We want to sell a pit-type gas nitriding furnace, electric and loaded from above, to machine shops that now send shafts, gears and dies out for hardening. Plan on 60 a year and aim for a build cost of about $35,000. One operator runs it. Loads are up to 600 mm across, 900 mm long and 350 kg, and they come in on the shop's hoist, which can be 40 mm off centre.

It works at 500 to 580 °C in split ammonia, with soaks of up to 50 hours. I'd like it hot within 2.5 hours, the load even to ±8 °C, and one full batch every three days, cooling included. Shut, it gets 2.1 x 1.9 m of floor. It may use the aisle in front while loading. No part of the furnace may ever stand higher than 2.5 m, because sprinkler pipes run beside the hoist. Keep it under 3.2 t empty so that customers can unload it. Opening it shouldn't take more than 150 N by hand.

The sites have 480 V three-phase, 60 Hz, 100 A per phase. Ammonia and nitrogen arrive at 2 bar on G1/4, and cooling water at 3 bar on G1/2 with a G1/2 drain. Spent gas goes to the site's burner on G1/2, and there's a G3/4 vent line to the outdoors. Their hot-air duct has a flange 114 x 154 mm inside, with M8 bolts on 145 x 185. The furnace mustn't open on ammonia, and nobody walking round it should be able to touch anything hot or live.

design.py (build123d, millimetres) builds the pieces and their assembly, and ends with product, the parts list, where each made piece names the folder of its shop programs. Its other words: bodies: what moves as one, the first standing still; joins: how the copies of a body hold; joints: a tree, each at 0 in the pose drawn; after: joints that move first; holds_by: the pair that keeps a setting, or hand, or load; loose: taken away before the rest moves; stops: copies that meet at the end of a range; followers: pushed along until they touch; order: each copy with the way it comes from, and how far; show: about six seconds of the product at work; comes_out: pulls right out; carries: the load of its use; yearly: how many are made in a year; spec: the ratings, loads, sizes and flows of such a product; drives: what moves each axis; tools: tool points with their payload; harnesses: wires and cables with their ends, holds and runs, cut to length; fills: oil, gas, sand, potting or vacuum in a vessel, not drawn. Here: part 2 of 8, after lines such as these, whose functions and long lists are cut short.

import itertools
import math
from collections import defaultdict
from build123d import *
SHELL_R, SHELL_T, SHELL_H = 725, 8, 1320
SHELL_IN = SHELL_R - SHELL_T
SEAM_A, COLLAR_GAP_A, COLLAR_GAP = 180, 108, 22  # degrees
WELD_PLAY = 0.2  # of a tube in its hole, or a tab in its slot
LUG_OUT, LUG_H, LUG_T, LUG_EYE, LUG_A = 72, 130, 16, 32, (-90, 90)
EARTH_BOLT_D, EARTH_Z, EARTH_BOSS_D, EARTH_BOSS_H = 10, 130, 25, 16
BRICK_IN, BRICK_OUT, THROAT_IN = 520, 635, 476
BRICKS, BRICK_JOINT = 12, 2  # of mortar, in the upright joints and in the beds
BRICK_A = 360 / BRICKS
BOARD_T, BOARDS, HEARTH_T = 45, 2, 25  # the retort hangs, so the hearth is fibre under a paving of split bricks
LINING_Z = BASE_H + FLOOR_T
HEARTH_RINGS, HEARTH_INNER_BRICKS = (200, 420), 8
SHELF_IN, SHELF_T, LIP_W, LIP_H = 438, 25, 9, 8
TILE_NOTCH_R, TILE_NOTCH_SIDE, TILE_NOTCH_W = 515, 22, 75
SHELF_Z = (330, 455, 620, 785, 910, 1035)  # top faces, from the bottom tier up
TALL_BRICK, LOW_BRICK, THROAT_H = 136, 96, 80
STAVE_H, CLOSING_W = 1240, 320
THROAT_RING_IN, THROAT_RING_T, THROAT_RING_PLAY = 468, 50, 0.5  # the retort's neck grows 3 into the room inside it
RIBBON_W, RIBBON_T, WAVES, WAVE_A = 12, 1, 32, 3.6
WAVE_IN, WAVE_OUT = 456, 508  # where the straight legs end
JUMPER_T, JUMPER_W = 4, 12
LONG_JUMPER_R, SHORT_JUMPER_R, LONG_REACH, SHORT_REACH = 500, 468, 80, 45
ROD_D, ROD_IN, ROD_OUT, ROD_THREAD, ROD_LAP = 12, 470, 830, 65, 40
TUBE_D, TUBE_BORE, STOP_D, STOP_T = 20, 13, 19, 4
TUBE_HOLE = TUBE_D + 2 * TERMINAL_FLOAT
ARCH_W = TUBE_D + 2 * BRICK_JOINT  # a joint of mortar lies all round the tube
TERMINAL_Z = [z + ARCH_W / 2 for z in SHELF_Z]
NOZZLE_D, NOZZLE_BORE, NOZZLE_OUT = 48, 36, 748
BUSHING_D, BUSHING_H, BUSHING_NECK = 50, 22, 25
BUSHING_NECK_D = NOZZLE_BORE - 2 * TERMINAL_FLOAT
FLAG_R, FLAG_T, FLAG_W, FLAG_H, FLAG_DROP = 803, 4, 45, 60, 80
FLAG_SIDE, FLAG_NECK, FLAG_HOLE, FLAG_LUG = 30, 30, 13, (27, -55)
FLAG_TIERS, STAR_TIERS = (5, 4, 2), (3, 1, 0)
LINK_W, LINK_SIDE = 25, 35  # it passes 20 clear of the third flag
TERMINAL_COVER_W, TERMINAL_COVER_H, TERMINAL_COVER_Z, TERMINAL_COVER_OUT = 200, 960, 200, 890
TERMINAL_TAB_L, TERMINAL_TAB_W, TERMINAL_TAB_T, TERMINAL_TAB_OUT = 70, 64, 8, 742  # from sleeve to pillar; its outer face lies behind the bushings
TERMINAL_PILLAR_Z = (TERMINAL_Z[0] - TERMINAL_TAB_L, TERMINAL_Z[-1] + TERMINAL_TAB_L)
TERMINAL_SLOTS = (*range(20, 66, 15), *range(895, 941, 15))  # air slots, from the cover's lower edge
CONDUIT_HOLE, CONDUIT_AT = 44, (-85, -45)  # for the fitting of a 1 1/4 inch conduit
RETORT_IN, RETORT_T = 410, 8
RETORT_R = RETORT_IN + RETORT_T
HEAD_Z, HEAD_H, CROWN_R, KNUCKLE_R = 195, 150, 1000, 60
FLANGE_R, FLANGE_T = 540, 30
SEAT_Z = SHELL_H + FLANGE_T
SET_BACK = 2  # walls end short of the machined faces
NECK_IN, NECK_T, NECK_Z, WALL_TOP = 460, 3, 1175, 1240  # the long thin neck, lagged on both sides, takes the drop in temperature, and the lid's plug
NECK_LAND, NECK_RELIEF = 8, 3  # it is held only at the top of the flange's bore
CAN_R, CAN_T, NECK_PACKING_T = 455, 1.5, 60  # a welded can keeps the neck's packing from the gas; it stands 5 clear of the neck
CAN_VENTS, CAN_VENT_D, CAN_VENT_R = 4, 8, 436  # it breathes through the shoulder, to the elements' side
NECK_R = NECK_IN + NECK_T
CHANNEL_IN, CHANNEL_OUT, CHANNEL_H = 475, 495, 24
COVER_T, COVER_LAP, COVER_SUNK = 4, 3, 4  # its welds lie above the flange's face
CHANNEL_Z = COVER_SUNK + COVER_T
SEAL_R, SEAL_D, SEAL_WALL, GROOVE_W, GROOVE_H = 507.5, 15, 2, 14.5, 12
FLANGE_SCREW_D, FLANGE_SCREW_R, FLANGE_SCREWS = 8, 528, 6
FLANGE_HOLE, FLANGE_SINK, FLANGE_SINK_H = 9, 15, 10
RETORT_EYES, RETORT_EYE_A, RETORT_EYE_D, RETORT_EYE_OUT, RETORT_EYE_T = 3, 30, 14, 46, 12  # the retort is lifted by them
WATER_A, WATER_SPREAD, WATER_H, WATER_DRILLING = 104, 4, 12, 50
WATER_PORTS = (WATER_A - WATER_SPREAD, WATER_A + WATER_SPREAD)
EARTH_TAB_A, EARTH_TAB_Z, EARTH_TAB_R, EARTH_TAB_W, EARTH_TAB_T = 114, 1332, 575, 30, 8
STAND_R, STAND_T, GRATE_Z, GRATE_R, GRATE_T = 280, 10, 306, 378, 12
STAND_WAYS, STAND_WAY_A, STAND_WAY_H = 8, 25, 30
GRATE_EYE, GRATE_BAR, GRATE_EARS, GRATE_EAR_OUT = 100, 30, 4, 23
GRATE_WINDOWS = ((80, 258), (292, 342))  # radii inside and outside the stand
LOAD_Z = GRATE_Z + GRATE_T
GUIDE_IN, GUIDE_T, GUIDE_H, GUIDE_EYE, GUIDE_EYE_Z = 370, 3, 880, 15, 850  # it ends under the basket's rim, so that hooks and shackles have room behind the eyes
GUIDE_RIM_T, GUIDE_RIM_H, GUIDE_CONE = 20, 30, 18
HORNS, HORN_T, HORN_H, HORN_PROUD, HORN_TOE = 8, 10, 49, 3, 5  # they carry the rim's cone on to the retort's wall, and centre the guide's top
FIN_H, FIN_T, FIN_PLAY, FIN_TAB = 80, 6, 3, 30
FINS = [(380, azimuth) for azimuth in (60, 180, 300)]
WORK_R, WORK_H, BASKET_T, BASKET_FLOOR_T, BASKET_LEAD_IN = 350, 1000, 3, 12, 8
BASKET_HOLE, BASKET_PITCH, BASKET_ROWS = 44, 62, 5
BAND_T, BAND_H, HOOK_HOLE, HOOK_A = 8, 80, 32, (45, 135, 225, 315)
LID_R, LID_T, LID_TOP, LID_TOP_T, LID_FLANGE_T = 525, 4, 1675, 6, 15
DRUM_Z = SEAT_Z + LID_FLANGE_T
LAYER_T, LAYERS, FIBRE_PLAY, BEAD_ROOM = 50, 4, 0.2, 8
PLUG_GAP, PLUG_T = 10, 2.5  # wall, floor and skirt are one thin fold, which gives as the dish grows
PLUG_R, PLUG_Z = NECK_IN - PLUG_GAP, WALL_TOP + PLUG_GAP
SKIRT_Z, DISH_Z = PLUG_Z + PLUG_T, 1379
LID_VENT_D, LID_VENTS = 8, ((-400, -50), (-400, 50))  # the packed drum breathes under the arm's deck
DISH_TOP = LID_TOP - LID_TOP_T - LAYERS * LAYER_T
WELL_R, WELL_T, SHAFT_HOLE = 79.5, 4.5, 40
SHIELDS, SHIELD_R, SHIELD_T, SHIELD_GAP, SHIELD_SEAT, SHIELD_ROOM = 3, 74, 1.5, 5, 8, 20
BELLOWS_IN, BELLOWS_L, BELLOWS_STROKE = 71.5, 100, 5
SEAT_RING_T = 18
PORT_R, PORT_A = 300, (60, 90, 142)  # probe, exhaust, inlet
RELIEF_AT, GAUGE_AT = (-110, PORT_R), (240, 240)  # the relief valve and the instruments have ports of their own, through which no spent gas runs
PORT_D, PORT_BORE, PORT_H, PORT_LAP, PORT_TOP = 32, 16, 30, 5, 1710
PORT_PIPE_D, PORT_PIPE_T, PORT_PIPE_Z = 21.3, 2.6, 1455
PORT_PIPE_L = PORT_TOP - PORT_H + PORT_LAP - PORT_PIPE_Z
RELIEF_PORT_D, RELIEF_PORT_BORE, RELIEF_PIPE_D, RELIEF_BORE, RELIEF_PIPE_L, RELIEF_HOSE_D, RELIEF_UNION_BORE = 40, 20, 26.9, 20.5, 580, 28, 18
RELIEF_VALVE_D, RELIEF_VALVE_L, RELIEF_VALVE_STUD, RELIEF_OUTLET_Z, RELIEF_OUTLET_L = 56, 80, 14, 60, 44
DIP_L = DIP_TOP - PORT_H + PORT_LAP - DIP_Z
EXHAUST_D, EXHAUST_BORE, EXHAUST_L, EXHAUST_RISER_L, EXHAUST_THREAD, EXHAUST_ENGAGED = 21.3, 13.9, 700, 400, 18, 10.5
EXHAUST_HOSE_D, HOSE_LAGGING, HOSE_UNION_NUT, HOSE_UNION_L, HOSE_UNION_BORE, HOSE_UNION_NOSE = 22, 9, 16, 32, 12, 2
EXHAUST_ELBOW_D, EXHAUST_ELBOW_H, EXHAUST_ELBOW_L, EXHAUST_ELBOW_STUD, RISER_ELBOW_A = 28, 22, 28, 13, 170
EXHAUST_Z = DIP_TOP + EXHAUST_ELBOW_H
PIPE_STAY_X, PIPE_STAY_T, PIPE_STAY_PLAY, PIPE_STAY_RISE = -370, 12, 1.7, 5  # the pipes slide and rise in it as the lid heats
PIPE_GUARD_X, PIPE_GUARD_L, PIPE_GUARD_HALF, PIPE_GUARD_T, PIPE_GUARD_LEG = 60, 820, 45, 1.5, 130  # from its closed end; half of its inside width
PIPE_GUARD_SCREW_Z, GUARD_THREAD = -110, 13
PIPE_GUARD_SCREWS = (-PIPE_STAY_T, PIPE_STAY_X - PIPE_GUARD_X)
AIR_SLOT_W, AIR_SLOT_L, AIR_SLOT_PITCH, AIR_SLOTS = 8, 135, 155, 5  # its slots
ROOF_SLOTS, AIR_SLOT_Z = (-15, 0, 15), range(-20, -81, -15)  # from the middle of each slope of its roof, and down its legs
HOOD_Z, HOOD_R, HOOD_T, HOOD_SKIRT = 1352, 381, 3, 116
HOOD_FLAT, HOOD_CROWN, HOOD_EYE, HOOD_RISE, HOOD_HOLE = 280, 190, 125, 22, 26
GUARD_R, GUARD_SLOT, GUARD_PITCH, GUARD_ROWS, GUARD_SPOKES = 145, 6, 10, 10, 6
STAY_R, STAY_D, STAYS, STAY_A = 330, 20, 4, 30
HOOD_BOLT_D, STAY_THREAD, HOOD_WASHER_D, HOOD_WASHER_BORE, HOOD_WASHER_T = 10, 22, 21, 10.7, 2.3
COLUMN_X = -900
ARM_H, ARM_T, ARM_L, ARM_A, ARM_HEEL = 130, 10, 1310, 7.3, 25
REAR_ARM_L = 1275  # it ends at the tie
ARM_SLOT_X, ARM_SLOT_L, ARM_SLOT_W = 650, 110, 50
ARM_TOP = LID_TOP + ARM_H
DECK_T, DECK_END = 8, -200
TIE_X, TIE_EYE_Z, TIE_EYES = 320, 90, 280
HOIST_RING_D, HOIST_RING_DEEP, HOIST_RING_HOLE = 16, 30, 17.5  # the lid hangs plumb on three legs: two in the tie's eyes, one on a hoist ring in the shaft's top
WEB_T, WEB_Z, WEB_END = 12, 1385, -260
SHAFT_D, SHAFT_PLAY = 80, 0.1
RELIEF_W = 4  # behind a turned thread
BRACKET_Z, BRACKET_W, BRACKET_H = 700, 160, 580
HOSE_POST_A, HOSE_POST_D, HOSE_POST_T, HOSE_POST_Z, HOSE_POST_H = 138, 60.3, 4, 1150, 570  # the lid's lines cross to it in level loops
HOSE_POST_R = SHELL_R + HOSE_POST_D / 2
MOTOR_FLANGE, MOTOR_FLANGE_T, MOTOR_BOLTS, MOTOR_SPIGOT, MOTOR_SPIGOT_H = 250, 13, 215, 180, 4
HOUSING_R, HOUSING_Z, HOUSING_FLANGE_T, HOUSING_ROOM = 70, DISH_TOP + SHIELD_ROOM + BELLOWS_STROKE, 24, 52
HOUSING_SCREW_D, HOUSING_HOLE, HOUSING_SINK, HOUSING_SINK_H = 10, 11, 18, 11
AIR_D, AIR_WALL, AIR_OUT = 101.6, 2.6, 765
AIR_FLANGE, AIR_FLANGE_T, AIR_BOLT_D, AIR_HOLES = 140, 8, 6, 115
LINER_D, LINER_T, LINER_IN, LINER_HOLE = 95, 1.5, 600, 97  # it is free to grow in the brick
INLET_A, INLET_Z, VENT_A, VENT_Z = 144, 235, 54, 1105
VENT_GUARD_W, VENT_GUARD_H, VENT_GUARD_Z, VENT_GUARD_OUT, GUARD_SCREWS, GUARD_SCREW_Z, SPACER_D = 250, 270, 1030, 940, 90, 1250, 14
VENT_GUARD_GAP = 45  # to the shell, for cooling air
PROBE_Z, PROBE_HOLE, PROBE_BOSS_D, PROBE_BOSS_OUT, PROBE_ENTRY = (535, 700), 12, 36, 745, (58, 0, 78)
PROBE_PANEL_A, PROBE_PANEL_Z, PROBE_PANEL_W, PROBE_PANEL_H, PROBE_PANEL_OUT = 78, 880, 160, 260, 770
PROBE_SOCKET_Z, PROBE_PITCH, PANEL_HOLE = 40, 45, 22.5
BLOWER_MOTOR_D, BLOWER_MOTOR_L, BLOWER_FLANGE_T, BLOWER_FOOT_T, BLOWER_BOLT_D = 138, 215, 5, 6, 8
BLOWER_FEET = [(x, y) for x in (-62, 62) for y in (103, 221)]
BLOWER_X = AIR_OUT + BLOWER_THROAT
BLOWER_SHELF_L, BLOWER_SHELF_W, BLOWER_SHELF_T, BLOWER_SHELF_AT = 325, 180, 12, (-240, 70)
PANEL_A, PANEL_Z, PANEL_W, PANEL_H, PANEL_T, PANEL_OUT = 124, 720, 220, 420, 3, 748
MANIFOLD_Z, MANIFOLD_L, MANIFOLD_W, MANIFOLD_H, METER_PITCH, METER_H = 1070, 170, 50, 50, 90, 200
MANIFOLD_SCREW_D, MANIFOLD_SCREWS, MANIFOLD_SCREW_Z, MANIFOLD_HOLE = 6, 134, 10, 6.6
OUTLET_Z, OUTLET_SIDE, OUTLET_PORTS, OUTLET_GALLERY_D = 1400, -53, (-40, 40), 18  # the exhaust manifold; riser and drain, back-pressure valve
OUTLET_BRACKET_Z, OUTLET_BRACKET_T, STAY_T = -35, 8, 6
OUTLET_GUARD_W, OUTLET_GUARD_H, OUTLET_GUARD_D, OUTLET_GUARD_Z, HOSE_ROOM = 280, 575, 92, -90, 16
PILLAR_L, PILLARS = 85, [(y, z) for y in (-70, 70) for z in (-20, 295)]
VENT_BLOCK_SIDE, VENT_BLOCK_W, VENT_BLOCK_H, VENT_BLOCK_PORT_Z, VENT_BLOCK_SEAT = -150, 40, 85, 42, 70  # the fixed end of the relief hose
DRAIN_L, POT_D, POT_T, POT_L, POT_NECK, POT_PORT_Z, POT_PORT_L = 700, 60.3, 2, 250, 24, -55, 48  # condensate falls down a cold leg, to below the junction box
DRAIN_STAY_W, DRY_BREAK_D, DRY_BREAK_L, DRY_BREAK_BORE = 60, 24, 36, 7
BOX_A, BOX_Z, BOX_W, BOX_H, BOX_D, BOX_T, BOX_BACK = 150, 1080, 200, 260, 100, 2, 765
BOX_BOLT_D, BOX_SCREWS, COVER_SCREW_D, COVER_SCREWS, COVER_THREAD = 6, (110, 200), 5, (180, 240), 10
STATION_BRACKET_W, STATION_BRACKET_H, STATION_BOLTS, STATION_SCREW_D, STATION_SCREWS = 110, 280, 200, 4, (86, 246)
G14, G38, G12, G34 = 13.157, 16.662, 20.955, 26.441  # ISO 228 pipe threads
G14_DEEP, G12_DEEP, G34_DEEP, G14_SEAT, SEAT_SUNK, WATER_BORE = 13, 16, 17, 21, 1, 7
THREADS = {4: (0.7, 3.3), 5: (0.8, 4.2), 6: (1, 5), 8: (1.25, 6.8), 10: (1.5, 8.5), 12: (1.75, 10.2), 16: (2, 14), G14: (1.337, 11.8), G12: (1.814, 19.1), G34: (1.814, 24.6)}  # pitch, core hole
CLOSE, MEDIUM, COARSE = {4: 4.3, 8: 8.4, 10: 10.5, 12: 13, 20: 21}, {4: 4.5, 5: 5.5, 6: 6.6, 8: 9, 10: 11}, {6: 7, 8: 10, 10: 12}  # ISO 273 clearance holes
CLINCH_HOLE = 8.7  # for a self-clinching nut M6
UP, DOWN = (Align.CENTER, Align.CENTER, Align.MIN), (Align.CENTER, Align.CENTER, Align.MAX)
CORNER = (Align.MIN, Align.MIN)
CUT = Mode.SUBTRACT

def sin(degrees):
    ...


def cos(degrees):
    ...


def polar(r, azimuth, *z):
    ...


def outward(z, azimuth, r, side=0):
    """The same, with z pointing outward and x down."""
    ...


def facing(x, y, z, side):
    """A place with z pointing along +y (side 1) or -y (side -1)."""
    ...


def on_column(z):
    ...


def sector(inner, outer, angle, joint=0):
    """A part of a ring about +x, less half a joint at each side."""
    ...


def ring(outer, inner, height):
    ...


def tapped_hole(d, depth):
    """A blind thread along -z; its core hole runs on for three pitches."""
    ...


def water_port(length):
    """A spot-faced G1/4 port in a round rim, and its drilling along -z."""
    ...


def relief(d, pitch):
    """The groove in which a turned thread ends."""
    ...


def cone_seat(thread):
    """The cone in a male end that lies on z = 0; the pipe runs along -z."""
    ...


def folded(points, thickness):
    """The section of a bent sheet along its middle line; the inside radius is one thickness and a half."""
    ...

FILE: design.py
def make_blower_shelf():
    with BuildPart() as shelf:
        with BuildSketch() as outline:
            with Locations(BLOWER_SHELF_AT):
                Rectangle(BLOWER_SHELF_L, BLOWER_SHELF_W, align=CORNER)
            fillet(outline.vertices().group_by(Axis.X)[-1], 12)
            with Locations((-BLOWER_X, 0)):
                Circle(SHELL_R, mode=CUT)
            with Locations(*BLOWER_FEET):
                Circle(BLOWER_BOLT_D / 2, mode=CUT)
        extrude(amount=BLOWER_SHELF_T)
    return shelf.part


def stand_off_depth(width, face):
    return face - math.sqrt(SHELL_R**2 - (width / 2 - PANEL_T) ** 2)


def folded_channel(width, height, depth):
    """Its face lies on x = 0, its legs point toward -x."""
    half = width / 2 - PANEL_T / 2
    with BuildPart() as channel:
        extrude(folded([(-depth, -half), (-PANEL_T / 2, -half), (-PANEL_T / 2, half), (-depth, half)], PANEL_T), height, dir=(0, 0, 1))
    return channel.part


def stand_off(width, height, face):
    """A folded channel whose toes stand on the shell."""
    return folded_channel(width, height, stand_off_depth(width, face))


def make_service_panel():  # one for gas, one for water
    with BuildPart() as panel:
        add(stand_off(PANEL_W, PANEL_H, PANEL_OUT))
        with Locations(*[outward(MANIFOLD_Z - PANEL_Z + MANIFOLD_SCREW_Z, 0, 0, side * MANIFOLD_SCREWS / 2) for side in (-1, 1)]):
            Hole(CLINCH_HOLE / 2, 2 * PANEL_T)
    return panel.part


def make_probe_panel():
    with BuildPart() as panel:
        add(stand_off(PROBE_PANEL_W, PROBE_PANEL_H, PROBE_PANEL_OUT))
        with BuildSketch(Plane.YZ):
            with Locations((0, PROBE_SOCKET_Z)), GridLocations(PROBE_PITCH, 1, 3, 1):
                Circle(PANEL_HOLE / 2)
        extrude(amount=-PANEL_T, mode=CUT)
    return panel.part


def make_box_bracket():
    with BuildPart() as bracket:
        with Locations((0, 0, BRACKET_Z - BOX_Z)):
            add(stand_off(BRACKET_W, BRACKET_H, BOX_BACK))  # lines are tied to it above and below the box
        with BuildSketch(Plane.YZ):
            with GridLocations(*BOX_SCREWS, 2, 2):
                Circle(CLINCH_HOLE / 2)
        extrude(amount=-PANEL_T, mode=CUT)
    return bracket.part


def make_station_bracket():
    with BuildPart() as bracket:
        with Locations((0, 0, -STATION_BRACKET_H / 2)):
            add(stand_off(STATION_BRACKET_W, STATION_BRACKET_H, PANEL_OUT))
        with BuildSketch(Plane.YZ):
            with GridLocations(1, STATION_BOLTS, 1, 2):
                Circle(CLINCH_HOLE / 2)
        extrude(amount=-PANEL_T, mode=CUT)
    return bracket.part


def make_vent_guard():  # keeps people from the hot bend and damper
    with BuildPart() as guard:
        add(stand_off(VENT_GUARD_W, VENT_GUARD_H, VENT_GUARD_OUT - VENT_GUARD_GAP))
        with BuildSketch(Plane.YZ):
            with Locations((0, GUARD_SCREW_Z - VENT_GUARD_Z)), GridLocations(GUARD_SCREWS, 1, 2, 1):
                Circle(COARSE[AIR_BOLT_D] / 2)
        extrude(amount=-PANEL_T, mode=CUT)
    return guard.part


def make_hose_post():
    return ring(HOSE_POST_D / 2, HOSE_POST_D / 2 - HOSE_POST_T, HOSE_POST_H)


OUTLET_X = HOSE_POST_D / 2 + OUTLET_BRACKET_T + MANIFOLD_W / 2  # from the hose post
RISER_AT, VENT_BLOCK_AT = (OUTLET_X, OUTLET_SIDE + OUTLET_PORTS[0]), (OUTLET_X, VENT_BLOCK_SIDE)
HOSE_A, HOSE_POST_TOP = RISER_ELBOW_A - HOSE_POST_A, HOSE_POST_Z + HOSE_POST_H  # both hoses leave the post this way
RISER_ELBOW_Z = MANIFOLD_H + EXHAUST_RISER_L + EXHAUST_ELBOW_L - 2 * EXHAUST_ENGAGED  # over the manifold's underside


def make_riser_stay():  # it caps the hose post and carries the vent block; the exhaust riser slides in it
    with BuildPart() as stay:
        with BuildSketch():
            SlotCenterPoint(Vector(RISER_AT) / 2, RISER_AT, HOSE_POST_D - HOSE_POST_T)
            SlotCenterPoint((Vector(RISER_AT) + Vector(VENT_BLOCK_AT)) / 2, VENT_BLOCK_AT, VENT_BLOCK_SEAT)
            with Locations(RISER_AT):
                Circle((EXHAUST_D + PIPE_STAY_PLAY) / 2, mode=CUT)
        extrude(amount=STAY_T)
    return stay.part


def make_drain_stay():  # the condensate pot's lower neck slides in it
    with BuildPart() as stay:
        with BuildSketch():
            SlotCenterPoint((0, RISER_AT[1]), RISER_AT, DRAIN_STAY_W)
            with Locations((-HOSE_POST_R, 0)):
                Circle(SHELL_R, mode=CUT)
            with Locations(RISER_AT):
                Circle((PORT_D + PIPE_STAY_PLAY) / 2, mode=CUT)
        extrude(amount=STAY_T)
    return stay.part


def make_exhaust_bracket():  # it also shields the lid's hoses from the hot riser
    with BuildPart() as bracket:
        with BuildSketch(Plane.YZ):
            with Locations((0, OUTLET_BRACKET_Z)):
                RectangleRounded(MANIFOLD_L, HOSE_POST_TOP - OUTLET_Z - OUTLET_BRACKET_Z, 5, align=(Align.CENTER, Align.MIN))
            with Locations((0, MANIFOLD_SCREW_Z)), GridLocations(MANIFOLD_SCREWS, 1, 2, 1):
                Circle(MANIFOLD_SCREW_D / 2, mode=CUT)  # tapped
        extrude(amount=OUTLET_BRACKET_T)
    return bracket.part


def make_guard_pillar():
    with BuildPart() as pillar:
        Cylinder(SPACER_D / 2, PILLAR_L, align=UP)
        with Locations((0, 0, PILLAR_L)):
            add(tapped_hole(AIR_BOLT_D, GUARD_THREAD), mode=CUT)
    return pillar.part


OUTLET_GUARD_X = PILLAR_L + PANEL_T - MANIFOLD_W / 2  # its face, from the manifold's middle


def outlet_guard_openings():
    """In the guard's face, from the middle of its lower edge: bolt holes, a window for the relief hose, a notch for the exhaust hose."""
    slant = OUTLET_GUARD_X * sin(HOSE_A) / cos(HOSE_A) - OUTLET_SIDE
    hoses = ((VENT_BLOCK_SIDE, HOSE_POST_TOP + STAY_T + VENT_BLOCK_PORT_Z - OUTLET_Z, RELIEF_HOSE_D, 0), (RISER_AT[1], RISER_ELBOW_Z, EXHAUST_HOSE_D + 2 * HOSE_LAGGING, 2 * HOSE_ROOM))
    with BuildSketch() as openings:
        with Locations(*[(y, z - OUTLET_GUARD_Z) for y, z in PILLARS]):
            Circle(COARSE[AIR_BOLT_D] / 2)
        for y, z, d, more in hoses:
            with Locations((y + slant, z - OUTLET_GUARD_Z + more / 2)):
                RectangleRounded(d + 3 * HOSE_ROOM, d + 2 * HOSE_ROOM + more, HOSE_ROOM)
    return openings.sketch


def make_outlet_guard():  # a chimney round the hot riser, manifold and valve
    with BuildPart() as guard:
        add(folded_channel(OUTLET_GUARD_W, OUTLET_GUARD_H, OUTLET_GUARD_D))
        extrude(Plane.YZ * outlet_guard_openings(), -PANEL_T, mode=CUT)
    return guard.part


# ---------------------------------------------------------------- lining

def lining_block(inner, outer, height, holes=(), angle=BRICK_A, joint=BRICK_JOINT):
    """holes: (height, diameter) of radial holes through its middle."""
    with BuildPart() as block:
        extrude(sector(inner, outer, angle, joint), height)
        for z, d in holes:
            with Locations(outward(z, 0, 0)):
                Cylinder(d / 2, 2 * outer, align=UP, mode=CUT)
    return block.part


def make_floor_board():
    return ring(BRICK_OUT, 0, BOARD_T)


def make_backing_stave(holes=()):
    return lining_block(BRICK_OUT, SHELL_IN, STAVE_H, [(z - LINING_Z, d) for z, d in holes], joint=0)


def make_closing_stave():  # parallel sides: it is pushed in last, under the rim
    with BuildPart() as stave:
        extrude(sector(BRICK_OUT, SHELL_IN, BRICK_A), STAVE_H)
        Box(2 * SHELL_R, CLOSING_W, STAVE_H, align=UP, mode=Mode.INTERSECT)
    return stave.part


def flanking_stave(side, holes=()):
    """A stave that reaches over to the closing one, on its anticlockwise (1) or clockwise (-1) side."""
    with BuildPart() as stave:
        with BuildSketch():
            add(sector(BRICK_OUT, SHELL_IN, 1.5 * BRICK_A), rotation=side * BRICK_A / 4)
            Rectangle(2 * SHELL_R, CLOSING_W, rotation=side * BRICK_A, mode=CUT)
        extrude(amount=STAVE_H)
        for z, d in holes:
            with Locations(outward(z - LINING_Z, 0, 0)):
                Cylinder(d / 2, SHELL_R, align=UP, mode=CUT)
    return stave.part


def make_terminal_stave():
    return flanking_stave(-1, [(z, TUBE_HOLE) for z in TERMINAL_Z])


def air_stave(stave, z):
    """Drilled for the liner, and countersunk over the weld of the stub."""
    with BuildPart() as piece:
        add(stave)
        with Locations(outward(z - LINING_Z, 0, SHELL_IN)):
            CounterSinkHole(LINER_D / 2, AIR_D / 2 + BEAD_ROOM, counter_sink_angle=90)
    return piece.part


def make_inlet_stave():
    return air_stave(flanking_stave(1), INLET_Z)


def make_vent_stave():
    return air_stave(make_backing_stave([(z, PROBE_HOLE) for z in PROBE_Z]), VENT_Z)


def make_hearth_centre():
    return ring(HEARTH_RINGS[0] - BRICK_JOINT, 0, HEARTH_T)


def make_inner_hearth_brick():
    return lining_block(HEARTH_RINGS[0], HEARTH_RINGS[1] - BRICK_JOINT, HEARTH_T, angle=360 / HEARTH_INNER_BRICKS)


def make_outer_hearth_brick():
    return lining_block(HEARTH_RINGS[1], BRICK_OUT, HEARTH_T)


def make_tall_brick(holes=()):
    return lining_block(BRICK_IN, BRICK_OUT, TALL_BRICK, holes)


def make_low_brick():
    return lining_block(BRICK_IN, BRICK_OUT, LOW_BRICK)


def make_air_brick():
    return make_tall_brick([(TALL_BRICK / 2, LINER_HOLE)])


def make_probe_brick():
    return make_tall_brick([(PROBE_Z[0] - SHELF_Z[1] - BRICK_JOINT, PROBE_HOLE)])


def arch():
    """The room of a lead-out tube and its mortar, along x, on a shelf."""
    with BuildPart() as room:
        with BuildSketch(Plane.YZ):
            Rectangle(ARCH_W, ARCH_W / 2, align=(Align.CENTER, Align.MIN))
            with Locations((0, ARCH_W / 2)):
                Circle(ARCH_W / 2)
        extrude(amount=SHELL_R)
    return room.part


def notched_brick(height):
    with BuildPart() as brick:
        add(lining_block(BRICK_IN, BRICK_OUT, height))
        with Locations((0, 0, -BRICK_JOINT)):
            add(arch(), mode=CUT)
    return brick.part


def make_tall_terminal_brick():
    return notched_brick(TALL_BRICK)


def make_low_terminal_brick():
    return notched_brick(LOW_BRICK)


def make_mortar_bed():
    return ring(BRICK_OUT, BRICK_IN, BRICK_JOINT)


def tube_joint(half):
    """Half of the mortar round a lead-out tube; it takes up the scatter of tube and brickwork."""
    with BuildPart() as mortar:
        add(arch())
        add(ring(BRICK_OUT, BRICK_IN, LOW_BRICK), mode=Mode.INTERSECT)
        with Locations(outward(ARCH_W / 2, 0, 0)):
            Cylinder((TUBE_D + FIBRE_PLAY) / 2, SHELL_R, align=UP, mode=CUT)
        split(bisect_by=Plane.XY.offset(ARCH_W / 2), keep=half)
    return mortar.part


def make_shelf_mortar_bed():  # the lead-out tube is bedded in it
    with BuildPart() as bed:
        add(make_mortar_bed())
        add(arch(), mode=CUT)
        add(tube_joint(Keep.BOTTOM))
    return bed.part


def make_tube_mortar():  # each tube is buttered before its brick is laid over it
    return tube_joint(Keep.TOP)


def make_throat_brick():
    return lining_block(THROAT_IN, BRICK_OUT, THROAT_H)


def make_throat_ring():  # closes round the retort's neck, and shields the top ring
    return ring(BRICK_OUT - THROAT_RING_PLAY, THROAT_RING_IN, THROAT_RING_T)


def make_shelf_tile():
    with BuildPart() as tile:
        extrude(sector(SHELF_IN, BRICK_OUT, BRICK_A, BRICK_JOINT), -SHELF_T)
        extrude(sector(SHELF_IN, SHELF_IN + LIP_W, BRICK_A, BRICK_JOINT), LIP_H)  # keeps the ribbon off the retort
    return tile.part


def make_notched_tile():
    with BuildPart() as tile:
        add(make_shelf_tile())
        with BuildSketch():
            with Locations((0, TILE_NOTCH_SIDE)):
                Rectangle(TILE_NOTCH_R, TILE_NOTCH_W, align=CORNER)  # the jumpers pass here
        extrude(amount=SHELF_T, both=True, mode=CUT)
    return tile.part


# ---------------------------------------------------------------- heating

def make_heating_ribbon():  # corrugated, standing on edge on its shelf
    step = WAVE_A / 2

    def beside(leg, r, side):
        return Vector(r, side * (-1) ** leg).rotate(Axis.Z, leg * step)

    edges = []
    for side in (RIBBON_T / 2, -RIBBON_T / 2):
        edges += [Edge.make_line(beside(leg, WAVE_IN, side), beside(leg, WAVE_OUT, side)) for leg in range(2 * WAVES + 1)]
        for leg in range(2 * WAVES):
            r, way = (WAVE_OUT, 1) if leg % 2 else (WAVE_IN, -1)
            edges.append(Edge.make_tangent_arc(beside(leg, r, side), polar(way, leg * step), beside(leg + 1, r, side)))
    edges += [Edge.make_line(beside(leg, r, RIBBON_T / 2), beside(leg, r, -RIBBON_T / 2)) for leg, r in ((0, WAVE_OUT), (2 * WAVES, WAVE_IN))]
    with BuildPart() as ribbon:
        extrude(Face(Wire(edges)), RIBBON_W, dir=(0, 0, 1), clean=False)
    return ribbon.part


def jumper(span, reach):
    """Joins the far ends of two tiers"""
    with BuildPart() as link:
        with BuildSketch(Plane.YZ):
            Rectangle(reach, span + JUMPER_W, align=CORNER)
            with Locations((0, (span + JUMPER_W) / 2)):
                RectangleRounded(2 * (reach - JUMPER_W), span - JUMPER_W, 4, mode=CUT)
        extrude(amount=JUMPER_T / 2, both=True)
    return link.part


def make_long_jumper():
    return jumper(SHELF_Z[5] - SHELF_Z[0], LONG_REACH)


def make_lower_jumper():
    return jumper(SHELF_Z[2] - SHELF_Z[1], SHORT_REACH)


def make_upper_jumper():
    return jumper(SHELF_Z[4] - SHELF_Z[3], SHORT_REACH)


def make_terminal_rod():  # M12 at the outer end
    with BuildPart() as rod:
        Cylinder(ROD_D / 2, ROD_OUT - ROD_IN, align=UP)
        chamfer(rod.edges().sort_by(Axis.Z)[-1], 1)
        with Locations((0, -RIBBON_T / 2, 0)):
            Box(ROD_D, ROD_D, ROD_LAP, align=(Align.CENTER, Align.MIN, Align.MIN), mode=CUT)  # lap for the ribbon
    return rod.part


def make_rod_stop():  # the first nut draws tube and bushing against it
    return ring(STOP_D / 2, ROD_D / 2 + 0.05, STOP_T)


def make_lead_out_tube():
    return ring(TUBE_D / 2, TUBE_BORE / 2, NOZZLE_OUT - BUSHING_NECK - BRICK_IN)


def make_terminal_bushing():
    with BuildPart() as bushing:
        Cylinder(BUSHING_D / 2, BUSHING_H, align=UP)
        fillet(bushing.edges().sort_by(Axis.Z)[-1], 6)
        Cylinder(BUSHING_NECK_D / 2, BUSHING_NECK, align=DOWN)
        Hole(TUBE_BORE / 2)
    return bushing.part


def make_terminal_flag():
    """x runs along the rod; the leg that takes the supply cable's M12 lug faces the front."""
    edge = FLAG_NECK / 2
    with BuildPart() as flag:
        extrude(Pos(0, 0, edge) * folded([(FLAG_T / 2, edge), (FLAG_T / 2, -FLAG_SIDE), (FLAG_W, -FLAG_SIDE)], FLAG_T), FLAG_DROP + edge, dir=(0, 0, -1))
        with Locations((0, -edge, FLAG_H - FLAG_DROP)):
            Box(FLAG_W, FLAG_SIDE, FLAG_H, align=(Align.MIN, Align.MAX, Align.MIN), mode=CUT)
        with Locations(outward(0, 0, 0), facing(FLAG_LUG[0], -FLAG_SIDE, FLAG_LUG[1], 1)):
            Cylinder(FLAG_HOLE / 2, 3 * FLAG_T, mode=CUT)
    return flag.part


def make_star_link():
    heights, edge = [TERMINAL_Z[tier] - TERMINAL_Z[0] for tier in STAR_TIERS], FLAG_NECK / 2
    with BuildPart() as link:
        with BuildSketch(Plane.YZ) as outline:
            with Locations((LINK_SIDE, -edge)):
                Rectangle(LINK_W, max(heights) + FLAG_NECK, align=CORNER)
            with Locations(*[(-edge, z - edge) for z in heights]):
                Rectangle(LINK_SIDE + edge, FLAG_NECK, align=CORNER)
            fillet(outline.vertices(), 5)
            with Locations(*[(0, z) for z in heights]):
                Circle(FLAG_HOLE / 2, mode=CUT)
        extrude(amount=FLAG_T)
    return link.part


def make_terminal_cover():  # keeps people from the live terminals; air rises through the slots in its legs
    with BuildPart() as cover:
        add(stand_off(TERMINAL_COVER_W, TERMINAL_COVER_H, TERMINAL_COVER_OUT))
        with BuildSketch(Plane.YZ):
            with Locations(*[(0, z - TERMINAL_COVER_Z) for z in TERMINAL_PILLAR_Z]):
                Circle(COARSE[AIR_BOLT_D] / 2)
        extrude(amount=-PANEL_T, mode=CUT)
        with BuildSketch(Plane.XZ):
            with Locations(*[(CONDUIT_AT[0], z) for z in TERMINAL_SLOTS]):
                SlotOverall(AIR_SLOT_L, AIR_SLOT_W)
        extrude(amount=TERMINAL_COVER_W, both=True, mode=CUT)
    return cover.part


def make_terminal_cover_roof():
    with BuildPart() as roof:
        with BuildSketch() as outline:
            Rectangle(stand_off_depth(TERMINAL_COVER_W, TERMINAL_COVER_OUT), TERMINAL_COVER_W, align=(Align.MAX, Align.CENTER))
            fillet(outline.vertices().group_by(Axis.X)[-1], 2.5 * PANEL_T)
            with Locations((-TERMINAL_COVER_OUT, 0)):
                Circle(SHELL_R + 1, mode=CUT)
        extrude(amount=PANEL_T)
    return roof.part


def make_terminal_cover_floor():  # all three supply cables come in through its one hole
    with BuildPart() as floor:
        add(make_terminal_cover_roof())
        with Locations(CONDUIT_AT):
            Hole(CONDUIT_HOLE / 2)
    return floor.part


def make_terminal_tab():  # welded round the lowest and the highest terminal sleeve, it carries a pillar of the cover
    with BuildPart() as tab:
        with BuildSketch():
            with Locations((TERMINAL_TAB_L / 2, 0)):
                SlotCenterToCenter(TERMINAL_TAB_L, TERMINAL_TAB_W)
            Circle((NOZZLE_D + WELD_PLAY) / 2, mode=CUT)
        extrude(amount=TERMINAL_TAB_T)
    return tab.part


def make_terminal_pillar():
    length = TERMINAL_COVER_OUT - PANEL_T - TERMINAL_TAB_OUT
    with BuildPart() as pillar:
        Cylinder(SPACER_D / 2, length, align=UP)
        with Locations((0, 0, length)):
            add(tapped_hole(AIR_BOLT_D, GUARD_THREAD), mode=CUT)
    return pillar.part


# ---------------------------------------------------------------- retort

def make_retort_wall():
    return ring(RETORT_R, RETORT_IN, WALL_TOP - HEAD_Z - HEAD_H)


def make_retort_shoulder():  # it lies in the heat, and grows with the wall
    with BuildPart() as shoulder:
        add(ring(NECK_R, RETORT_R, RETORT_T))
        with PolarLocations(CAN_VENT_R, CAN_VENTS):
            Hole(CAN_VENT_D / 2)
    return shoulder.part


def make_neck_packing():
    return ring(CAN_R - CAN_T - FIBRE_PLAY, RETORT_R + FIBRE_PLAY, NECK_PACKING_T)


def make_can_wall():
    return ring(CAN_R, CAN_R - CAN_T, NECK_PACKING_T)


def make_neck_cover():  # welded gas-tight to the retort's wall and the can's; the neck is free
    return ring(CAN_R, RETORT_R, CAN_T)


def make_retort_neck():
    return ring(NECK_R, NECK_IN, SEAT_Z - SET_BACK - NECK_Z)


CROWN_A = math.degrees(math.asin((RETORT_R - KNUCKLE_R) / (CROWN_R - KNUCKLE_R)))
KNUCKLE_Z = CROWN_R - (CROWN_R - KNUCKLE_R) * cos(CROWN_A)


def make_retort_head():
    with BuildPart() as head:
        with BuildSketch(Plane.XZ):
            with BuildLine():
                for t in (0, RETORT_T):
                    CenterArc((0, CROWN_R), CROWN_R - t, -90, CROWN_A)
                    CenterArc((RETORT_R - KNUCKLE_R, KNUCKLE_Z), KNUCKLE_R - t, CROWN_A - 90, 90 - CROWN_A)
                    Line((RETORT_R - t, KNUCKLE_Z), (RETORT_R - t, HEAD_H))
                Line((0, 0), (0, RETORT_T))
                Line((RETORT_IN, HEAD_H), (RETORT_R, HEAD_H))
            make_face()
        revolve(axis=Axis.Z)
    return head.part


def make_retort_flange():
    with BuildPart() as flange:
        add(ring(FLANGE_R, NECK_R, FLANGE_T))
        Cylinder(NECK_R + NECK_RELIEF, FLANGE_T - NECK_LAND, align=UP, mode=CUT)
        add(ring(CHANNEL_OUT, CHANNEL_IN, CHANNEL_H), mode=CUT)  # water between the neck and the seal
        add(ring(CHANNEL_OUT + COVER_LAP, CHANNEL_IN - COVER_LAP, CHANNEL_Z), mode=CUT)
        with Locations((0, 0, FLANGE_T - GROOVE_H)):
            add(ring(SEAL_R + GROOVE_W / 2, SEAL_R - GROOVE_W / 2, GROOVE_H), mode=CUT)
        with Locations(*[outward(WATER_H, azimuth, FLANGE_R) for azimuth in WATER_PORTS]):
            add(water_port(WATER_DRILLING), mode=CUT)
        with Locations((0, 0, FLANGE_T)), PolarLocations(FLANGE_SCREW_R, FLANGE_SCREWS):
            CounterBoreHole(FLANGE_HOLE / 2, FLANGE_SINK / 2, FLANGE_SINK_H)
    return flange.part


def make_retort_eye():  # it takes a shackle, and stays below the flange's face
    with BuildPart() as eye:
        with BuildSketch(Plane.XZ) as outline:
            Rectangle(RETORT_EYE_OUT, FLANGE_T - 2 * SET_BACK, align=CORNER)
            fillet(outline.vertices().group_by(Axis.X)[-1], 10)
            with Locations((RETORT_EYE_OUT - 16, FLANGE_T / 2 - SET_BACK)):
                Circle(RETORT_EYE_D / 2, mode=CUT)
        extrude(amount=RETORT_EYE_T / 2, both=True)
    return eye.part


def make_channel_cover():
    return ring(CHANNEL_OUT + COVER_LAP, CHANNEL_IN - COVER_LAP, COVER_T)


def make_channel_dam():  # sends the water the long way round
    with BuildPart() as dam:
        extrude(sector(CHANNEL_IN, CHANNEL_OUT, WATER_SPREAD / 2), CHANNEL_H - CHANNEL_Z)
    return dam.part


def make_earth_tab():
    with BuildPart() as tab:
        with BuildSketch():
            with Locations((EARTH_TAB_R / 2, 0)):
                SlotCenterToCenter(EARTH_TAB_R, EARTH_TAB_W)
            Circle(FLANGE_R, mode=CUT)
            with Locations((EARTH_TAB_R, 0)):
                Circle(EARTH_BOLT_D / 2, mode=CUT)  # tapped
        extrude(amount=EARTH_TAB_T)
    return tab.part


def make_lid_seal():  # a hollow round cord, drawn free; the lid's weight squeezes it by a fifth
    with BuildPart() as seal:
        with BuildSketch(Plane.XZ):
            with Locations((SEAL_R, SEAL_D / 2)):
                Circle(SEAL_D / 2)
                Circle(SEAL_D / 2 - SEAL_WALL, mode=CUT)
        revolve(axis=Axis.Z)
    return seal.part


STAND_Z = HEAD_Z + CROWN_R - math.sqrt((CROWN_R - RETORT_T) ** 2 - STAND_R**2)


def make_stand_ring():
    with BuildPart() as stand:
        add(ring(STAND_R, STAND_R - STAND_T, GRATE_Z - STAND_Z))
        with BuildSketch():  # gas ways between its feet
            with PolarLocations(0, STAND_WAYS, 180 / STAND_WAYS):
                add(sector(STAND_R / 2, GRATE_R, STAND_WAY_A))
        extrude(amount=STAND_WAY_H, mode=CUT)
    return stand.part


def make_grate():
    with BuildPart() as grate:
        with BuildSketch():
            Circle(GRATE_R)
            with PolarLocations(GRATE_R, GRATE_EARS):
                Rectangle(2 * GRATE_EAR_OUT, GRATE_BAR)  # ears centre it in the retort
            Circle(GRATE_EYE / 2, mode=CUT)
            with PolarLocations(0, STAND_WAYS, 180 / STAND_WAYS):
                for inner, outer in GRATE_WINDOWS:
                    add(sector(inner, outer, 360 / STAND_WAYS, GRATE_BAR), mode=CUT)
        extrude(amount=GRATE_T)
    return grate.part


def make_guide_cylinder():
    with BuildPart() as guide:
        add(ring(GUIDE_IN + GUIDE_T, GUIDE_IN, GUIDE_H))
        with Locations(outward(GUIDE_EYE_Z, 90, 0)):
            Hole(GUIDE_EYE / 2)  # for the lifting hooks
        with Locations(*[outward(z + FIN_H / 2 - LOAD_Z, azimuth, GUIDE_IN) for z, azimuth in FINS]):
            Box(FIN_TAB + WELD_PLAY, FIN_T + WELD_PLAY, 4 * GUIDE_T, mode=CUT)
    return guide.part


def make_guide_fin():
    out = RETORT_IN - FIN_PLAY - GUIDE_IN - GUIDE_T
    with BuildPart() as fin:
        with BuildSketch(Plane.XZ):
            Polygon((0, 0), (10, 0), (out, FIN_H / 2), (out, FIN_H), (0, FIN_H), align=None)
            with Locations((-GUIDE_T / 2, FIN_H / 2)):
                Rectangle(GUIDE_T, FIN_TAB)
        extrude(amount=FIN_T / 2, both=True)
    return fin.part


def make_guide_rim():  # it stiffens the guide's edge; the hood's skirt hangs over its cone
    with BuildPart() as rim:
        add(ring(GUIDE_IN + GUIDE_RIM_T, GUIDE_IN, GUIDE_RIM_H))
        chamfer(rim.edges().group_by(Axis.Z)[-1].sort_by(SortBy.RADIUS)[0], GUIDE_CONE)
    return rim.part


def make_guide_horn():  # a basket that hangs up to 50 off centre slides down these into the guide
    out, foot = RETORT_IN - FIN_PLAY - GUIDE_IN, GUIDE_RIM_H - GUIDE_CONE
    with BuildPart() as horn:
        with BuildSketch(Plane.XZ):
            Polygon((0, foot), (GUIDE_CONE, GUIDE_RIM_H), (GUIDE_RIM_T, GUIDE_RIM_H), (GUIDE_RIM_T, 0), (GUIDE_RIM_T + HORN_TOE, 0), (out, GUIDE_CONE),
                    (out, HORN_H), (HORN_H - foot - HORN_PROUD, HORN_H), (0, foot + HORN_PROUD), align=None)
        extrude(amount=HORN_T / 2, both=True)
    return horn.part


def hooked_ring(outer, inner, height):
    with BuildPart() as piece:
        add(ring(outer, inner, height))
        with Locations(*[outward(height - BAND_H / 2, azimuth, outer) for azimuth in HOOK_A]):
            Hole(HOOK_HOLE / 2, 2 * BAND_T)  # eyes for a four-leg sling
    return piece.part


def make_basket_wall():
    return hooked_ring(WORK_R + BASKET_T, WORK_R, WORK_H)


def make_basket_rim():
    return hooked_ring(WORK_R + BASKET_T + BAND_T, WORK_R + BASKET_T, BAND_H)


def make_basket_floor():
    with BuildPart() as floor:
        with BuildSketch():
            Circle(WORK_R + BASKET_T + BAND_T)
            Circle(BASKET_HOLE / 2, mode=CUT)
            for row in range(1, BASKET_ROWS + 1):
                with PolarLocations(BASKET_PITCH * row, 6 * row):
                    Circle(BASKET_HOLE / 2, mode=CUT)
        extrude(amount=BASKET_FLOOR_T)
        chamfer(floor.edges().group_by(Axis.Z)[0].sort_by(SortBy.RADIUS)[-1], BASKET_LEAD_IN)
    return floor.part


# ---------------------------------------------------------------- lid

PORT_AT = [*[polar(PORT_R, azimuth) for azimuth in PORT_A], GAUGE_AT]
PORTS = [*[(x, y, PORT_D, PORT_PIPE_D) for x, y in PORT_AT], (*RELIEF_AT, RELIEF_PORT_D, RELIEF_PIPE_D)]  # place, socket, pipe
LAYER_PORTS = [(-x, *rest) for x, *rest in PORTS]  # the fibre is cut upside down


def make_lid_flange():
    return ring(FLANGE_R, PLUG_R, LID_FLANGE_T)


def make_plug_wall():  # the packed plug hangs in the retort's neck and keeps the hot gas from the flanges
    return ring(PLUG_R, PLUG_R - PLUG_T, DRUM_Z - SET_BACK - SKIRT_Z)


def make_plug_floor():
    return ring(PLUG_R, RETORT_IN, PLUG_T)


def make_plug_packing():
    return ring(PLUG_R - PLUG_T - FIBRE_PLAY, RETORT_R + FIBRE_PLAY, LAYER_T)


def make_dish_skirt():
    return ring(RETORT_IN + PLUG_T, RETORT_IN, DISH_Z - SKIRT_Z)


def make_lid_dish():
    with BuildPart() as dish:
        Cylinder(RETORT_R, DISH_TOP - DISH_Z, align=UP)
        fillet(dish.edges().sort_by(Axis.Z)[-1], KNUCKLE_R)
        offset(amount=-RETORT_T, openings=dish.faces().sort_by(Axis.Z)[0])
        Hole(SHAFT_HOLE / 2)
        for x, y, _, pipe in PORTS:
            with Locations((x, y)):
                Hole((pipe + WELD_PLAY) / 2)
    return dish.part


def make_lid_drum():
    with BuildPart() as drum:
        add(ring(LID_R, LID_R - LID_T, LID_TOP - DRUM_Z), rotation=(0, 0, SEAM_A))  # the seam lies under the web
    return drum.part

def lid_disc(thickness, ports=PORTS, play=0):
    with BuildPart() as disc:
        add(ring(LID_R - LID_T - play, WELL_R + WELD_PLAY / 2, thickness))
        for x, y, socket, _ in ports:
            with Locations((x, y)):
                Hole((socket + WELD_PLAY) / 2)
    return disc.part


def make_lid_top():
    with BuildPart() as top:
        add(lid_disc(LID_TOP_T))
        with Locations(*LID_VENTS):
            Hole(LID_VENT_D / 2)
    return top.part


def make_lid_fibre_layer():
    with BuildPart() as layer:
        add(lid_disc(LAYER_T, LAYER_PORTS, FIBRE_PLAY))
        with BuildSketch(Plane.XY.offset(LAYER_T)):  # laid with this side down, it clears the welds on the dish
            Circle(WELL_R + BEAD_ROOM)
            for x, y, socket, _ in LAYER_PORTS:
                with Locations((x, y)):
                    Circle(socket / 2 + BEAD_ROOM)
        extrude(amount=-BEAD_ROOM, mode=CUT)
    return layer.part


def make_lid_fibre_ring():
    return ring(LID_R - LID_T - FIBRE_PLAY, RETORT_R + BEAD_ROOM, LAYER_T)


def make_fan_well():
    return ring(WELL_R, WELL_R - WELL_T, LID_TOP - BELLOWS_L - DISH_TOP)


def make_well_bellows():  # lets the hot dish rise 3 toward the lid's top
    return ring(WELL_R, BELLOWS_IN, BELLOWS_L)


def make_well_shield():  # a loose stack of these shields the seals from the dish; unlike fibre, it soaks up no gas
    return ring(SHIELD_R, SHAFT_HOLE / 2, SHIELD_T)


def make_shield_spacer():
    return ring(SHIELD_R, SHIELD_R - SHIELD_SEAT, SHIELD_GAP)


def make_seat_ring():
    with BuildPart() as seat:
        add(ring(MOTOR_FLANGE / 2, HOUSING_R, SEAT_RING_T))
        chamfer(seat.edges().group_by(Axis.Z)[-1].sort_by(SortBy.RADIUS)[0], 2)  # lead-in for the O-ring
        with PolarLocations(MOTOR_BOLTS / 2, 4):
            Hole(HOUSING_SCREW_D / 2)
    return seat.part


def make_port_pipe():  # welded to the dish only: hot, it moves 4 outward and 3 upward in its hole in the lid's top
    return ring(PORT_PIPE_D / 2, PORT_PIPE_D / 2 - PORT_PIPE_T, PORT_PIPE_L)


def make_dip_pipe():
    return ring(PORT_PIPE_D / 2, PORT_PIPE_D / 2 - PORT_PIPE_T, DIP_L)


def make_relief_stub():
    return ring(RELIEF_PIPE_D / 2, RELIEF_BORE / 2, PORT_PIPE_L)


def port_socket(d, bore, pipe, thread, depth):
    """A socket on a port's pipe."""
    with BuildPart() as port:
        add(ring(d / 2, bore / 2, PORT_H))
        chamfer(port.edges().group_by(Axis.Z)[-1].sort_by(SortBy.RADIUS)[-1], 1)
        Cylinder((pipe + WELD_PLAY) / 2, PORT_LAP, align=UP, mode=CUT)
        with Locations((0, 0, PORT_H)):
            add(tapped_hole(thread, depth), mode=CUT)
    return port.part


def make_lid_port():  # G1/2
    return port_socket(PORT_D, PORT_BORE, PORT_PIPE_D, G12, G12_DEEP)


def make_relief_port():  # G3/4
    return port_socket(RELIEF_PORT_D, RELIEF_PORT_BORE, RELIEF_PIPE_D, G34, G34_DEEP)


def threaded_pipe(length, thread=G12, d=EXHAUST_D, bore=EXHAUST_BORE, seat=False):
    """Threaded at both ends; seat: the upper end has the cone for a hose's swivel nut."""
    with BuildPart() as pipe:
        Cylinder(thread / 2, length, align=UP)
        chamfer(pipe.edges().filter_by(GeomType.CIRCLE), 1.2)
        with Locations((0, 0, length / 2)):
            Cylinder(d / 2, length - 2 * EXHAUST_THREAD)
        with Locations((0, 0, EXHAUST_THREAD - RELIEF_W), (0, 0, length - EXHAUST_THREAD)):
            add(relief(thread, THREADS[thread][0]), mode=CUT)
        Hole(bore / 2)
        if seat:
            with Locations((0, 0, length)):
                add(cone_seat(thread), mode=CUT)
    return pipe.part


def make_exhaust_pipe():  # the spent gas cools in it and in the riser, both behind guards
    return threaded_pipe(EXHAUST_L, seat=True)


def make_relief_pipe():
    return threaded_pipe(RELIEF_PIPE_L, G34, RELIEF_PIPE_D, RELIEF_BORE, seat=True)


def make_drain_pipe():
    return threaded_pipe(DRAIN_L)


def make_exhaust_riser():
    return threaded_pipe(EXHAUST_RISER_L)


def make_guard_end():  # it stands on the lid, and its edges are tapped for the guard
    half, foot = PIPE_GUARD_HALF, LID_TOP - EXHAUST_Z
    with BuildPart() as gable:
        with BuildSketch(Plane.YZ) as outline:
            Polygon((-half, foot), (half, foot), (half, -PIPE_GUARD_T), (0, half - PIPE_GUARD_T), (-half, -PIPE_GUARD_T), align=None)
            fillet(outline.vertices().sort_by(Axis.Y)[-1], 5)
        extrude(amount=PIPE_STAY_T / 2, both=True)
        with Locations(*[facing(0, side * half, PIPE_GUARD_SCREW_Z, side) for side in (-1, 1)]):
            add(tapped_hole(AIR_BOLT_D, GUARD_THREAD), mode=CUT)
    return gable.part


def make_pipe_stay():
    with BuildPart() as stay:
        add(make_guard_end())
        with BuildSketch(Plane.YZ):
            for z, d in ((0, EXHAUST_D), (PORT_TOP + RELIEF_OUTLET_Z - EXHAUST_Z, RELIEF_PIPE_D)):
                with Locations((0, z + PIPE_STAY_RISE / 2)):
                    SlotCenterToCenter(PIPE_STAY_RISE, d + PIPE_STAY_PLAY, rotation=90)
        extrude(amount=PIPE_STAY_T, both=True, mode=CUT)
    return stay.part


def make_pipe_guard():  # bright and slotted, it keeps hands from the hot pipe and lets its heat out
    half = PIPE_GUARD_HALF + PIPE_GUARD_T / 2
    with BuildPart() as guard:
        extrude(Plane.YZ * folded([(-half, -PIPE_GUARD_LEG), (-half, 0), (0, half), (half, 0), (half, -PIPE_GUARD_LEG)], PIPE_GUARD_T), PIPE_GUARD_L, dir=(-1, 0, 0))
        with BuildSketch(*[Plane.YZ.offset((k - (AIR_SLOTS - 1) / 2) * AIR_SLOT_PITCH - PIPE_GUARD_L / 2) for k in range(AIR_SLOTS)]):
            with PolarLocations(half, 2, 45, 180), Locations(*[(0, y) for y in ROOF_SLOTS]):
                Rectangle(half, AIR_SLOT_W)
            with Locations(*[(0, z) for z in AIR_SLOT_Z]):
                Rectangle(4 * half, AIR_SLOT_W)
        extrude(amount=AIR_SLOT_L / 2, both=True, mode=CUT)
        with Locations(*[facing(x, 0, PIPE_GUARD_SCREW_Z, 1) for x in PIPE_GUARD_SCREWS]):
            Hole(COARSE[AIR_BOLT_D] / 2)
    return guard.part


def make_hood_stay():
    with BuildPart() as stay:
        Cylinder(STAY_D / 2, DISH_TOP - RETORT_T - HOOD_Z - HOOD_T, align=UP)
        add(tapped_hole(HOOD_BOLT_D, STAY_THREAD), rotation=(180, 0, 0), mode=CUT)
    return stay.part


def make_flow_hood():  # its skirt drops over the guide cylinder
    middle = HOOD_T / 2
    line = [(HOOD_R + middle, -HOOD_SKIRT), (HOOD_R + middle, middle), (HOOD_FLAT, middle), (HOOD_CROWN, HOOD_RISE + middle), (HOOD_EYE, HOOD_RISE + middle)]
    with BuildPart() as hood:
        revolve(Plane.XZ * folded(line, HOOD_T), Axis.Z)
        with PolarLocations(STAY_R, STAYS, STAY_A):
            Hole(COARSE[HOOD_BOLT_D] / 2)
        with Locations(polar(PORT_R, PORT_A[1])):
            Hole(HOOD_HOLE / 2)  # for the dip pipe
    return hood.part


def make_fan_guard():  # covers the hood's eye against fingers and work that stands proud
    with BuildPart() as guard:
        with BuildSketch():
            Circle(GUARD_R)
            for r in range(HOOD_EYE, HOOD_EYE - GUARD_ROWS * GUARD_PITCH, -GUARD_PITCH):
                with PolarLocations(0, GUARD_SPOKES, 180 / GUARD_SPOKES):
                    add(sector(r - GUARD_SLOT, r, 360 / GUARD_SPOKES, GUARD_SLOT), mode=CUT)
        extrude(amount=HOOD_T)
    return guard.part


# ---------------------------------------------------------------- arm

def arm_half_width(x):
    """To the inner face of a side plate, which touches the lift shaft."""
    return ((SHAFT_D - SHAFT_PLAY) / 2 + (x - COLUMN_X) * sin(ARM_A)) / cos(ARM_A)


def along_arm(side, along, out, z):
    """A place on the inner face of the front (-1) or rear (1) side plate, from the column's axis."""
    return on_column(z) * Rot(0, 0, side * ARM_A) * Pos(along, side * ((SHAFT_D - SHAFT_PLAY) / 2 + out), 0)


def make_front_arm_side():
    with BuildPart() as plate:
        Box(ARM_L, ARM_T, ARM_H, align=(Align.MIN, Align.CENTER, Align.MIN))
    return plate.part


def make_rear_arm_side():
    with BuildPart() as plate:
        Box(REAR_ARM_L, ARM_T, ARM_H, align=(Align.MIN, Align.CENTER, Align.MIN))
        with BuildSketch(Plane.XZ):
            with Locations((ARM_SLOT_X, ARM_H / 2)):
                SlotOverall(ARM_SLOT_L, ARM_SLOT_W)  # for the fan's cable and hoses
        extrude(amount=ARM_T, both=True, mode=CUT)
    return plate.part


def make_arm_deck():
    heel = COLUMN_X - ARM_HEEL
    with BuildPart() as deck:
        with BuildSketch():
            Polygon(*[(x - COLUMN_X, side * arm_half_width(x)) for x, side in ((heel, -1), (DECK_END, -1), (DECK_END, 1), (heel, 1))], align=None)
            Circle(HOIST_RING_HOLE / 2, mode=CUT)
        extrude(amount=DECK_T)
    return deck.part


def make_arm_web():
    root, drum, end = (SHAFT_D - SHAFT_PLAY) / 2, -LID_R - COLUMN_X, WEB_END - COLUMN_X
    step, top = LID_TOP - WEB_Z, ARM_TOP - DECK_T - WEB_Z
    with BuildPart() as web:
        with BuildSketch(Plane.XZ):
            Polygon((root, 0), (drum, 0), (drum, step), (end, step), (end, top), (root, top), align=None)
        extrude(amount=WEB_T / 2, both=True)
    return web.part


def make_arm_tie():
    with BuildPart() as tie:
        with BuildSketch(Plane.YZ):
            Rectangle(2 * arm_half_width(TIE_X), ARM_H, align=(Align.CENTER, Align.MIN))
            with Locations((0, TIE_EYE_Z)), GridLocations(TIE_EYES, 1, 2, 1):
                Circle(LUG_EYE / 2, mode=CUT)  # for the lid's sling
        extrude(amount=ARM_T)
    return tie.part
